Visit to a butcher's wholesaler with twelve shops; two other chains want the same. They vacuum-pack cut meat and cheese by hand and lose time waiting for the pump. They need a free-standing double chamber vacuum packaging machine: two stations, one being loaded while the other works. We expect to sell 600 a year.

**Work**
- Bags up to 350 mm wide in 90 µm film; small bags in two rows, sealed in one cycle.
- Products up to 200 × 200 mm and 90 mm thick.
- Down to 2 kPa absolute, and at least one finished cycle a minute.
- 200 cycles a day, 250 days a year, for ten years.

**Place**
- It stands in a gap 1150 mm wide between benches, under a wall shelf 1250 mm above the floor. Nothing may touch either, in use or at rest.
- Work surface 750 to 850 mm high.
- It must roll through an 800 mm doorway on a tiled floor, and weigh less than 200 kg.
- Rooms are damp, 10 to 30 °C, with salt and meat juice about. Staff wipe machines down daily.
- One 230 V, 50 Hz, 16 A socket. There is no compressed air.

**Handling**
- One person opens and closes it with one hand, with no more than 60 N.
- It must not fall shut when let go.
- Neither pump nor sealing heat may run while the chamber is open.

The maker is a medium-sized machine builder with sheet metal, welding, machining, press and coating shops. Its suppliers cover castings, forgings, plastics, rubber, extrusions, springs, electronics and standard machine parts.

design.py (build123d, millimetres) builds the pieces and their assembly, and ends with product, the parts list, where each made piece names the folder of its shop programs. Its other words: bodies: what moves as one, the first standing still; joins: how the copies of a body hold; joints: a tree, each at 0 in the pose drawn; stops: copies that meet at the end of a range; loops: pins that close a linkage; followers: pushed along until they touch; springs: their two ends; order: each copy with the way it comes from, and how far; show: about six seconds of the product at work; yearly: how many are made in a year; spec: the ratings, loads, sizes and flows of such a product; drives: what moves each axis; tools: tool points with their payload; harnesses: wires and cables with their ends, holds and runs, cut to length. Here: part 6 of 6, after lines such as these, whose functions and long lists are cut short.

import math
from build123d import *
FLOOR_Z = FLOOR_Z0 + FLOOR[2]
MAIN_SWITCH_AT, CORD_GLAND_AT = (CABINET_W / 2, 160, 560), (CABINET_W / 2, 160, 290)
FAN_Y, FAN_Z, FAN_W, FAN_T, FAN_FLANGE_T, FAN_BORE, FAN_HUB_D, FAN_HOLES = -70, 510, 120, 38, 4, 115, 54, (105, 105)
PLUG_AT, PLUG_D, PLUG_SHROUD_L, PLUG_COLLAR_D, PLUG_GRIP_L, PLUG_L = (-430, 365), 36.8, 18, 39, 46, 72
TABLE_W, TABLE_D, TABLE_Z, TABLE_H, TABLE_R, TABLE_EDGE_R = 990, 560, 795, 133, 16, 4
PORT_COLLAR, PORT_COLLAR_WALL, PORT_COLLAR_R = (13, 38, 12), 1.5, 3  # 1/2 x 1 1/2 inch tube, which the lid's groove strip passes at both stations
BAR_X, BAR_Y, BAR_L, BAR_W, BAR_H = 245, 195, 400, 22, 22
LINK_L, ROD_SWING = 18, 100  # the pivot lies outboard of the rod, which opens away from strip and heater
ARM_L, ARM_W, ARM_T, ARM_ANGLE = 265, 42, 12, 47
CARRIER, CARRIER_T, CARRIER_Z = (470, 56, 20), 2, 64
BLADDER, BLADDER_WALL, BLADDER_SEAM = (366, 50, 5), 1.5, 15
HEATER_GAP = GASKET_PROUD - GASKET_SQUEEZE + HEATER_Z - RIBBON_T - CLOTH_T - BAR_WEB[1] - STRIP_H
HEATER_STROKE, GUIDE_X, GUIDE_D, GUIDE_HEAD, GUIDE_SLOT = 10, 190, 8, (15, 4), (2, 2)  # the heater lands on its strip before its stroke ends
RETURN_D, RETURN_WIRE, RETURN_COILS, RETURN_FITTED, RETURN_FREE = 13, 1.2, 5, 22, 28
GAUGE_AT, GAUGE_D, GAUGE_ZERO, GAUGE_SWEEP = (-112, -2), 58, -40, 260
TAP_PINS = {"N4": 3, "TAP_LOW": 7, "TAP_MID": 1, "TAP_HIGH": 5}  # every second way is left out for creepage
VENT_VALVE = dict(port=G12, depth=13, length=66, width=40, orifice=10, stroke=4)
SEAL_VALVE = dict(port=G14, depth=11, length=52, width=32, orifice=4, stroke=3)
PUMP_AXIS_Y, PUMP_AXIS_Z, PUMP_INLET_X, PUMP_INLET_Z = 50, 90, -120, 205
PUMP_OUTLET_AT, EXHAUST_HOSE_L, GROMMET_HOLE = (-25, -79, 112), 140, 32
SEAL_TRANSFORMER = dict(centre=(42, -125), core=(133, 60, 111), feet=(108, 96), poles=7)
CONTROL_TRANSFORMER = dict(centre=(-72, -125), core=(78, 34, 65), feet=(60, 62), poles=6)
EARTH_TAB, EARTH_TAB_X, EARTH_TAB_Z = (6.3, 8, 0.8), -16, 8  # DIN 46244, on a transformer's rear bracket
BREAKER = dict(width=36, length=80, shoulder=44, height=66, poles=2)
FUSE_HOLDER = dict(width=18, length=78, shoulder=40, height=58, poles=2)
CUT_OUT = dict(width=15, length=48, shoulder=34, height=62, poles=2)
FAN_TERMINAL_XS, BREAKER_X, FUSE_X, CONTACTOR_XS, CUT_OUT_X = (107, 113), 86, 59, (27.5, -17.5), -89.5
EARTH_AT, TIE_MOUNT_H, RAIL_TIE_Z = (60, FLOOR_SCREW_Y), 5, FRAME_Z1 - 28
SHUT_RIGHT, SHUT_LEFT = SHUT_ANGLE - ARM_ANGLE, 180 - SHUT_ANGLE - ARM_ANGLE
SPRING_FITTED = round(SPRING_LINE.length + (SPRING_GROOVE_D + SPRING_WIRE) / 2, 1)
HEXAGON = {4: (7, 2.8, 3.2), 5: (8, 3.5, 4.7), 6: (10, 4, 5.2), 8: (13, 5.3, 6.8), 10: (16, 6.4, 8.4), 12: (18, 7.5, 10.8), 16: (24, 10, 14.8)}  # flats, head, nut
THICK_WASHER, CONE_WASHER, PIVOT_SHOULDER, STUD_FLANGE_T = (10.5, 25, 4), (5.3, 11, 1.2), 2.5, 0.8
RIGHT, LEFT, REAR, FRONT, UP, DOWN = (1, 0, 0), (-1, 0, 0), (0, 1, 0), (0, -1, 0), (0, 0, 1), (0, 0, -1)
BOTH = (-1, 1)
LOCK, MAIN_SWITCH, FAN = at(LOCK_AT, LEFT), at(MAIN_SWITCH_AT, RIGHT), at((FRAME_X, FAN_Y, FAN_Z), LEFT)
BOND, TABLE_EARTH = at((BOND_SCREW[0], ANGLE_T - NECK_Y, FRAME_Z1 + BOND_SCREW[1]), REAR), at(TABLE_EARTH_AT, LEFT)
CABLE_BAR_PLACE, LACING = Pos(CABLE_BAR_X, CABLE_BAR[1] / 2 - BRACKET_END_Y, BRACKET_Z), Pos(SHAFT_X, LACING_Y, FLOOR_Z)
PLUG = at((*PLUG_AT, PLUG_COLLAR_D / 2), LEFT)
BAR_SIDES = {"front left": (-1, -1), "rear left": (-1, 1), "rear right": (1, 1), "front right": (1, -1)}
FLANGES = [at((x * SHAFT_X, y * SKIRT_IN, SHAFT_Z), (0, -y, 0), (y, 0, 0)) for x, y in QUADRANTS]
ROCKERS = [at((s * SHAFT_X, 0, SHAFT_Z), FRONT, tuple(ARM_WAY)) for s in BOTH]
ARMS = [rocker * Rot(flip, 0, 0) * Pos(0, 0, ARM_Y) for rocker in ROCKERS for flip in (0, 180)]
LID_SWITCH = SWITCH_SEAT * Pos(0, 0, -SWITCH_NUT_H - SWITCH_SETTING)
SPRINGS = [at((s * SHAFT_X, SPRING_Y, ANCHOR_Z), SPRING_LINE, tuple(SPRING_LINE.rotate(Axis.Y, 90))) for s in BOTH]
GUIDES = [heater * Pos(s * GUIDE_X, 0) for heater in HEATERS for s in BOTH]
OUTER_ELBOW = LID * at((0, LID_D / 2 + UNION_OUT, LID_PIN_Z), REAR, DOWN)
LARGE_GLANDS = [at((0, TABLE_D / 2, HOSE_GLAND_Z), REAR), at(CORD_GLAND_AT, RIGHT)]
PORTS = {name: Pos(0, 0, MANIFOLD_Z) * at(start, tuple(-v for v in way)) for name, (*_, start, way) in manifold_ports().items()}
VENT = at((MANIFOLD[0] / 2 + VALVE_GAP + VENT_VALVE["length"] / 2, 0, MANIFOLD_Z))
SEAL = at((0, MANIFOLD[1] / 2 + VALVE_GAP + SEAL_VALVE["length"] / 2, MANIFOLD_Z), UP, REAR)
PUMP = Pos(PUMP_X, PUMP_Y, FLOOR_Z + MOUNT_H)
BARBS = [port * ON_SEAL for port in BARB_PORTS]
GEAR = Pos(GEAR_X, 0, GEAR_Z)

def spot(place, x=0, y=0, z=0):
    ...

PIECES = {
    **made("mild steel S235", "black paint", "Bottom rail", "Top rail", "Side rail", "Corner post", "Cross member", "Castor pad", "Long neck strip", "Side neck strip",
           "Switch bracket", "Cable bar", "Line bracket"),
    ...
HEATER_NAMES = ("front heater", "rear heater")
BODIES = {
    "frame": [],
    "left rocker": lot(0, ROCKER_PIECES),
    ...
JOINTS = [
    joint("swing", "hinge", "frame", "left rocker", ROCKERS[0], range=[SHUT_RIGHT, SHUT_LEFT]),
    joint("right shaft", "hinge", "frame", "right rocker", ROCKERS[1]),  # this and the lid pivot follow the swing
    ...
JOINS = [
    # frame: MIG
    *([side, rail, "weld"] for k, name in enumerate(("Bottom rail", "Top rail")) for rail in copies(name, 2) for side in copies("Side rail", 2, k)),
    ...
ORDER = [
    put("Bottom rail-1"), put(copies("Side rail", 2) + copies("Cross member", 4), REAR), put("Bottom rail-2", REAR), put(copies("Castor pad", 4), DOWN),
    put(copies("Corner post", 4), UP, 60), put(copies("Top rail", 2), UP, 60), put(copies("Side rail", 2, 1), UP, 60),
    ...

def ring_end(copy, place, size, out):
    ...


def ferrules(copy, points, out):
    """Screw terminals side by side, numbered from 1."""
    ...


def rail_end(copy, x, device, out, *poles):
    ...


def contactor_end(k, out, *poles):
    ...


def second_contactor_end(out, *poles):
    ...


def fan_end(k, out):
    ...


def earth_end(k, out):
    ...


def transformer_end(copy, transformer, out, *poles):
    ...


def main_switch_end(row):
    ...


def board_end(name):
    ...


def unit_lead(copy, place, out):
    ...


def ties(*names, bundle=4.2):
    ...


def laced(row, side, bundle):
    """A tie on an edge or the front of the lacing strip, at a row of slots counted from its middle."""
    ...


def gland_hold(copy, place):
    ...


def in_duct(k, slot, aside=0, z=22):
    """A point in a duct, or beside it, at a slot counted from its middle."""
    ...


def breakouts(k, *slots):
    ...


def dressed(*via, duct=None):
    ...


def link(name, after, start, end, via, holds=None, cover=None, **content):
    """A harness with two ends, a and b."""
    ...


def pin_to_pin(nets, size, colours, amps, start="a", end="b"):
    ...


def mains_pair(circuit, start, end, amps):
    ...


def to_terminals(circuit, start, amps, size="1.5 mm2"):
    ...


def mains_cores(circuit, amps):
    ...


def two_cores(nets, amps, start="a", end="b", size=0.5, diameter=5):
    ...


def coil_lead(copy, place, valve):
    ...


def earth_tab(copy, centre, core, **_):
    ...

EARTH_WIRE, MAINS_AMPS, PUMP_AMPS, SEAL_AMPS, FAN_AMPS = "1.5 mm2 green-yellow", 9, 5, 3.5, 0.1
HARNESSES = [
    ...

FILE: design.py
    {"name": "Mains cord", "after": "Gear plate nut-1",
     "ends": {"mains": {"on": "Mains plug-1", "by": "mould", "at": spot(PLUG, z=-PLUG_L), "out": RIGHT},
              "strip": {"by": "strip", "at": spot(LARGE_GLANDS[1], z=-30), "along": LEFT}, "switch": main_switch_end(-1), "earth": earth_end(2, REAR)},
     "holds": {"gland": gland_hold("Large gland-2", LARGE_GLANDS[1]), **ties("cord1", "cord2", bundle=7), **ties("plate", bundle=3)},
     "runs": [["mains", 1200, [-100, 365, 5], [380, 365, 5], [520, 310, 60], [545, 200, 220], "gland", 40, "strip"],
              {"via": ["strip", 120, [425, 175, 315], "cord1", 126, "cord2", 105, "switch"], "cover": "sleeve"},
              dressed("strip", 0, in_duct(2, 12, 3, 60), in_duct(2, 12, 3, 6.5), "plate"), dressed("plate", 0, in_duct(2, 7.5, 3, 11), in_duct(2, -5, 3, 12), in_duct(2, -5, -25, 16), "earth", duct=2)],
     "cables": [{"kind": "3x1.5 rubber cable", "d": 10, "from": "mains", "to": "strip", "cores": mains_cores("", MAINS_AMPS)}],
     "wires": [*mains_pair("", "strip", "switch", MAINS_AMPS), ["PE", "strip.3", "earth.1", EARTH_WIRE]]},
    link("Breaker feed", "Gear plate nut-1", main_switch_end(1), rail_end("Breaker-1", BREAKER_X, BREAKER, FRONT, 1, 2),
         [130, [410, 120, 570], "feed1", 140, [452, 98, 470], "feed2", 145, "feed3", 145], ties("feed1", "feed2", "feed3", bundle=7), "sleeve", wires=mains_pair(1, "a", "b", MAINS_AMPS)),
    {"name": "Rear duct wiring", "after": "End stop-2",
     "ends": {"breaker": rail_end("Breaker-1", BREAKER_X, BREAKER, REAR, 1, 2), "fuse": rail_end("Fuse holder-1", FUSE_X, FUSE_HOLDER, REAR, 1, 2),
              "seal": contactor_end(1, REAR, 1, 2), "pump": contactor_end(2, REAR, 1, 2)},
     "holds": breakouts(2, 6, 2),
     "runs": [dressed("breaker", 0, in_duct(2, 7, -22), in_duct(2, 7), "b1"), dressed("b1", 0, in_duct(2, 5), in_duct(2, 5, -22), "fuse"), dressed("b1", 0, "b2", duct=2),
              dressed("b2", 0, in_duct(2, 1), in_duct(2, 1, -25), "seal"), dressed("b2", 0, in_duct(2, -2), in_duct(2, -2, -22), "pump")],
     "wires": [*mains_pair(2, "breaker", "fuse", 0.3 + FAN_AMPS), *mains_pair(2, "breaker", "seal", PUMP_AMPS + SEAL_AMPS), *mains_pair(2, "seal", "pump", PUMP_AMPS)]},
    {"name": "Primary wiring", "after": "End stop-2",
     "ends": {"fuse": rail_end("Fuse holder-1", FUSE_X, FUSE_HOLDER, FRONT, 1, 2), "contactor": contactor_end(1, FRONT, 1, 2),
              "live": fan_end(1, FRONT), "neutral": fan_end(2, FRONT), "cut_out": rail_end("Heater cut-out-1", CUT_OUT_X, CUT_OUT, FRONT, 1, 2),
              "sealing": transformer_end("Sealing transformer-1", SEAL_TRANSFORMER, REAR, 1, 2), "control": transformer_end("Control transformer-1", CONTROL_TRANSFORMER, REAR, 1, 2)},
     "holds": {**breakouts(1, 1, -1), "b3": {"at": in_duct(1, 5, 5), "along": FRONT}, "b4": {"at": in_duct(1, -6), "along": LEFT}, "fork": {"at": in_duct(1, 8, 25), "along": REAR}},
     "runs": [dressed("fuse", 0, in_duct(1, 5, 22), "b3"), dressed("b3", 0, in_duct(1, 8), "fork"), dressed("fork", 0, "live"), dressed("fork", 0, "neutral"),
              dressed("b3", 0, "b1", duct=1), dressed("contactor", 0, in_duct(1, 1, 22), "b1"), dressed("b1", 0, "b2", duct=1),
              dressed("b2", 0, in_duct(1, -1, -30), in_duct(1, 0, -35, 115), "sealing"), dressed("b2", 0, "b4", duct=1),
              dressed("b4", 0, in_duct(1, -7), in_duct(1, -7, -30), in_duct(1, -7, -55, 70), "control"), dressed("b4", 0, in_duct(1, -7), in_duct(1, -7, 30), "cut_out")],
     "wires": [*mains_pair(3, "fuse", "control", 0.3), *to_terminals(3, "fuse", FAN_AMPS), ["L4", "contactor.1", "cut_out.1", "1.5 mm2 brown", SEAL_AMPS],
               ["L6", "cut_out.2", "sealing.1", "1.5 mm2 brown", SEAL_AMPS], ["N4", "contactor.2", "sealing.2", "1.5 mm2 blue", SEAL_AMPS]]},
    {"name": "Pump feed", "after": "End stop-2",
     "ends": {"first": contactor_end(2, FRONT, 1, 2), "second": second_contactor_end(FRONT, 1, 2)},
     "runs": [dressed("first", 0, in_duct(1, -2, 22, 31), in_duct(1, -2, z=31), in_duct(1, -4, z=31), in_duct(1, -4, 22, 31), "second")],
     "wires": mains_pair(5, "first", "second", PUMP_AMPS)},
    {"name": "Pump cable", "after": "Gear plate nut-1",
     "ends": {"motor": unit_lead("Pump-1", PUMP * Pos(104, PUMP_AXIS_Y, PUMP_AXIS_Z + 97), RIGHT), "strip": {"by": "strip", "at": spot(GEAR, -95, 140, 50), "along": RIGHT},
              "live": second_contactor_end(REAR, 1), "neutral": second_contactor_end(REAR, 2), "earth": earth_end(1, REAR)},
     "holds": ties("floor1", bundle=7),
     "runs": [["motor", 350, [30, 60, 290], "floor1", 126, "strip"], ["strip", 60, "live"], ["strip", 65, "neutral"], ["strip", 80, "earth"]],
     "cables": [{"kind": "3x1.5 cable", "d": 7, "from": "motor", "to": "strip", "cores": mains_cores(5, PUMP_AMPS)}],
     "wires": [*to_terminals(5, "strip", PUMP_AMPS), ["PE", "strip.3", "earth.1", EARTH_WIRE]]},
    {"name": "Fan cable", "after": "Gear plate nut-1",
     "ends": {"motor": unit_lead("Fan-1", FAN * Pos(FAN_W / 2, 0, 8), RIGHT), "strip": {"by": "strip", "at": spot(GEAR, 155, 128, 55), "along": (-1, 0, -1)},
              "live": fan_end(1, REAR), "neutral": fan_end(2, REAR)},
     "holds": ties("fan1", "fan2", "fan3", bundle=6.2),
     "runs": [["motor", 35, "fan1", 150, "fan2", 131, "fan3", 90, "strip"], ["strip", 70, "live"], ["strip", 65, "neutral"]],
     "cables": [{"kind": "2x0.75 cable", "d": 6.2, "from": "motor", "to": "strip", "cores": mains_cores(3, FAN_AMPS)[:2]}],
     "wires": to_terminals(3, "strip", FAN_AMPS, "0.75 mm2")},
    link("Table earth", "Table bolt-4", ring_end("Long neck strip-1", BOND, 4, UP), ring_end("Weld stud-17", TABLE_EARTH * Pos(0, 0, STUD_FLANGE_T), 6, DOWN),
         [90], wires=[["PE", "a.1", "b.1", EARTH_WIRE]]),
    link("Frame earth", "Gear plate nut-1", earth_end(3, REAR), ring_end("Earth nut-1", Pos(*EARTH_AT, FLOOR_Z + HEXAGON[6][2]), 6, RIGHT),
         [145, [165, 140, 185], [148, 178, 172], "floor2", 85], ties("floor2", bundle=3), wires=[["PE", "a.1", "b.1", EARTH_WIRE]]),
    *({"name": f"{name} transformer earth", "after": "End stop-2",
       "ends": {"rail": earth_end(k, FRONT), "core": earth_tab(f"{name} transformer-1", **transformer)},
       "runs": [dressed("rail", 0, in_duct(1, slot, 22, 31), in_duct(1, slot, -22, 31), in_duct(1, tab, aside, EARTH_TAB_Z), "core")],
       "wires": [["PE", "rail.1", "core.1", EARTH_WIRE]]}
      for name, transformer, k, slot, tab, aside in (("Sealing", SEAL_TRANSFORMER, 1, -5, -2, -40), ("Control", CONTROL_TRANSFORMER, 3, -6, -7, -50))),
    {"name": "Secondary earth", "after": "End stop-2",
     "ends": {"secondary": transformer_end("Sealing transformer-1", SEAL_TRANSFORMER, FRONT, 6), "rail": earth_end(2, FRONT)},
     "holds": ties("bond", bundle=3.6),
     "runs": [dressed("secondary", 0, spot(GEAR, 66, -165, 121), spot(GEAR, 122, -165, 121), spot(GEAR, 122, -125, 7), "bond"),
              dressed("bond", 0, in_duct(1, 10, -6, 31), in_duct(1, -5, -6, 27), in_duct(1, -5, 22, 27), "rail", duct=1)],
     "wires": [["SEAL1>PE", "secondary.1", "rail.1", "2.5 mm2 green-yellow"]]},

    link("Control supply", "@panel", transformer_end("Control transformer-1", CONTROL_TRANSFORMER, FRONT, 3, 4, 5, 6), board_end("supply"),
         [150, "supply2", 69, "supply1", 105], ties("supply1", "supply2", bundle=7.2), "spiral",
         wires=pin_to_pin(("AC11A", "AC11B", "AC24", "COM24"), "0.75 mm2", ("yellow", "yellow", "red", "white"), 2)),
    link("Tap leads", "@panel", transformer_end("Sealing transformer-1", SEAL_TRANSFORMER, FRONT, 2, 3, 4, 5), board_end("taps"), [150, "taps", 95], ties("taps", bundle=7.5), "sleeve",
         wires=[[net, f"a.{k}", f"b.{pin}", f"1.25 mm2 {colour}", SEAL_AMPS] for k, ((net, pin), colour) in enumerate(zip(TAP_PINS.items(), ("blue", "black", "grey", "brown")), 1)]),
    {"name": "Coil leads", "after": "@panel",
     "ends": {"board": board_end("contactors"), "seal": contactor_end(1, FRONT, 4, 5), "pump": contactor_end(2, FRONT, 4, 5), "second": second_contactor_end(FRONT, 3, 4)},
     "holds": {**{f"lace{k}": laced(row, RIGHT, 7.2) for k, row in enumerate((1, -1, -4), 1)}, **ties("floor3", bundle=7.2), "fork": {"at": in_duct(1, -1, z=11), "along": RIGHT}},
     "runs": [{"via": ["board", 120, "lace1", 81, "lace2", 121, "lace3", 115, "floor3"], "cover": "spiral"}, dressed("floor3", 0, in_duct(1, -12, z=11), "fork"),
              dressed("fork", 0, in_duct(1, 3, z=11), in_duct(1, 3, 22, 20), "seal"), dressed("fork", 0, in_duct(1, 0, z=11), in_duct(1, 0, 22, 20), "pump"),
              dressed("second", 0, in_duct(1, -3, 22, 20), in_duct(1, -3, z=11), "fork")],
     "wires": [*([net, f"board.{k}", end, f"0.75 mm2 {colour}", 0.5] for k, (net, end, colour) in
                 enumerate((("K_SEAL", "seal.1", "red"), ("COM24", "seal.2", "white"), ("K_PUMP", "pump.1", "orange"), ("K_PUMP2", "second.1", "yellow")), 1)),
               *(["COM24", start, end, "0.75 mm2 white", 0.5] for start, end in (("seal.2", "pump.2"), ("pump.2", "second.2")))]},
    {"name": "Valve cables", "after": "@panel",
     "ends": {"seal": coil_lead("Seal valve coil-1", SEAL, SEAL_VALVE), "vent": coil_lead("Vent valve coil-1", VENT, VENT_VALVE),
              "seal_plug": board_end("seal valve"), "vent_plug": board_end("vent valve")},
     "holds": {**ties("manifold", bundle=5), "bar": {"tie": "Cable bar-1", "at": spot(CABLE_BAR_PLACE, y=60, z=-5), "along": FRONT},
               "lace": laced(4, FRONT, 10), "fork": {"at": [140, -150, 500], "along": (1, -1, -1)}},
     "runs": [["seal", 87, "manifold", 125, "bar"], ["vent", 95, "bar"], {"via": ["bar", 135, "lace", 69, "fork"], "cover": "ties"}, ["fork", 80, "seal_plug"], ["fork", 85, "vent_plug"]],
     "cables": [two_cores(("Y_SEAL", "COM24"), 0.5, "seal", "seal_plug"), two_cores(("Y_VENT", "COM24"), 0.8, "vent", "vent_plug")]},
    link("Lid switch cable", "@panel", ferrules("Lid switch-1", [spot(LID_SWITCH, x, 0, -27) for x in (12, 29)], DOWN), board_end("lid switch"),
         [120, "switch", 125], ties("switch"), cables=[two_cores(("+12V", "LID"), 0.12, size=0.25, diameter=4)]),
]

BLADDER_BULGE = BLADDER[2] + math.pi / 2 * HEATER_GAP  # what the swollen edges take from the flat face
BLADDER_FORCE = round(0.1 * (BLADDER[0] - 2 * BLADDER_SEAM - BLADDER_BULGE) * (BLADDER[1] - BLADDER_BULGE))  # N with the heater down, atmosphere against the emptied chamber
PORT_MOUTH = [0, 0, TABLE_Z + PORT_COLLAR[2] - 0.5]
PUMP_SPEED, FAN_SPEED = 2800 * 6, 2600 * 6

product = {
    "name": "Double chamber vacuum packaging machine",
    "yearly": 600,
    "pieces": PIECES,
    "bodies": BODIES,
    "joins": JOINS,
    "joints": JOINTS,
    "loops": [{"between": ["lid", "right rocker"], "at": spot(ROCKERS[1], ARM_L), "axis": FRONT}],
    "stops": [
        *({"joint": "swing", "at": angle, "between": ["Lid gasket-1", "Table plate-1"]} for angle in (SHUT_RIGHT, SHUT_LEFT)),  # vacuum draws it 1 mm lower
        *({"joint": name, "at": 0, "between": [f"Backing strip-{k}", f"Bladder-{k}"]} for k, name in enumerate(HEATER_NAMES, 1)),
        *({"joint": name, "at": HEATER_STROKE, "between": [f"Guide bolt-{2 * k}", f"Heater carrier-{k}"]} for k, name in enumerate(HEATER_NAMES, 1)),
        *({"joint": f"{side} bag rod", "at": ROD_SWING, "between": [f"Rod link-{2 * k}", f"Rod stop pin-{2 * k}"]} for k, side in enumerate(BAR_SIDES, 1)),
    ],
    "followers": [{"joint": "lid switch", "between": ["Lid switch roller-1", "Switch cam-1"], "toward": -1}],
    "springs": [
        *({"copy": f"Balance spring-{k}", "from": ["frame", spot(spring)], "to": [rocker, spot(spring, z=SPRING_FITTED)]}
          for k, (spring, rocker) in enumerate(zip(SPRINGS, ("left rocker", "right rocker")), 1)),
        *({"copy": f"Return spring-{k + 1}", "from": ["lid", spot(guide, z=CARRIER_Z)], "to": [HEATER_NAMES[k // 2], spot(guide, z=CARRIER_Z + RETURN_FITTED)]}
          for k, guide in enumerate(GUIDES)),
    ],
    "drives": [
        {"joint": "pump", "by": ["Pump-1", "Pump rotor-1"], "rated": 2.55, "peak": 5, "speed": PUMP_SPEED, "brake": False},
        {"joint": "fan", "by": ["Fan-1", "Fan impeller-1"], "rated": 0.015, "peak": 0.02, "speed": FAN_SPEED, "brake": False},
        *({"joint": name, "by": [f"Bladder-{k}", f"Backing strip-{k}"], "rated": BLADDER_FORCE, "peak": BLADDER_FORCE, "speed": 25, "brake": False} for k, name in enumerate(HEATER_NAMES, 1)),
        # each valve's own spring returns its plunger
        {"joint": "vent valve", "by": ["Vent valve coil-1", "Vent valve plunger-1"], "rated": 20, "peak": 30, "speed": 150, "brake": False},
        {"joint": "seal valve", "by": ["Seal valve coil-1", "Seal valve plunger-1"], "rated": 10, "peak": 15, "speed": 150, "brake": False},
    ],
    "tools": [{"on": "Table plate-1", "at": [s * BAR_X, 0, TABLE_Z], "payload_kg": 15} for s in BOTH],
    "harnesses": HARNESSES,
    "order": ORDER,
    "show": [
        {"move": {"swing": SHUT_RIGHT, "main switch": 90}, "seconds": 0.6},
        {"move": {"pump": 1440, "fan": 1440, "gauge": GAUGE_SWEEP, "front left bag rod": ROD_SWING, "rear left bag rod": ROD_SWING}, "seconds": 1.2, "steady": True},
        {"move": {"seal valve": SEAL_VALVE["stroke"], "front heater": HEATER_GAP, "rear heater": HEATER_GAP, "front left bag rod": 0, "rear left bag rod": 0}, "seconds": 0.6},
        {"move": {"seal valve": 0, "vent valve": VENT_VALVE["stroke"], "front heater": 0, "rear heater": 0, "gauge": 0}, "seconds": 0.6},
        {"move": {"swing": SHUT_LEFT, "vent valve": 0}, "seconds": 2},
        {"move": {"pump": 2880, "fan": 2880, "gauge": GAUGE_SWEEP, "front right bag rod": ROD_SWING, "rear right bag rod": ROD_SWING}, "seconds": 1.2, "steady": True},
    ],
    "spec": {
        "size": [TABLE_W, None, 1022],
        "grams": 160000,
        "volts": 230,
        "watts": 1550,
        "hot": {"Ribbon-1": 200, "Ribbon-2": 200},
        "mates": [
            ["Port boss-1", "G3/4 port"],
            ["Manifold-1", "G3/4 port", spot(PORTS["pump"]), LEFT],
            ["Manifold-1", "G1/2 port", spot(PORTS["vent valve"]), RIGHT],
            ["Manifold-1", "G1/4 port"],
            ["Manifold-1", "G1/8 port"],
            ["Lid union-1", "G1/8 port", spot(OUTER_ELBOW), REAR],
            ["Front skirt-1", "UCFL 205 frame", spot(FLANGES[0]), REAR],
            ["Shaft-1", "keyed shaft 20", spot(ARMS[0]), FRONT],
            ["Arm-1", "keyed hub 20", spot(ARMS[0]), REAR],
            ["Arm-1", "housing seat 6200"],
            ["Lid pin-1", "shaft seat 6200"],
            ["Right skin-1", "22 hole", MAIN_SWITCH_AT, RIGHT],
        ],
        "work": [{"drive": name, "by": "fluid", "out": name, "travel": HEATER_GAP, "newtons": 1000, "rated": BLADDER_FORCE} for name in HEATER_NAMES],
        "loads": [  # the atmosphere on the emptied chamber, and each heater on its table bar
            {"in": "Lid shell-1", "bar": -1},
            *({"on": strip, "newtons": BLADDER_FORCE, "way": DOWN} for strip in ("Pressure strip-1", "Pressure strip-4")),
        ],
        "flows": [
            {"of": "air", "bar": -1, "in": PORT_MOUTH, "out": spot(BARBS[0], z=-8), "bore": 10},
            {"of": "air", "bar": 0.1, "in": spot(BARBS[2], z=-8), "out": spot(BARBS[2], z=EXHAUST_HOSE_L), "bore": 10},
            {"of": "air", "bar": 1, "in": spot(VENT, VENT_VALVE["length"] / 2 - 5), "out": PORT_MOUTH,
             "open": {"vent valve": VENT_VALVE["stroke"]}, "shut": {"vent valve": 0}, "bore": 3},
        ],
    },
}
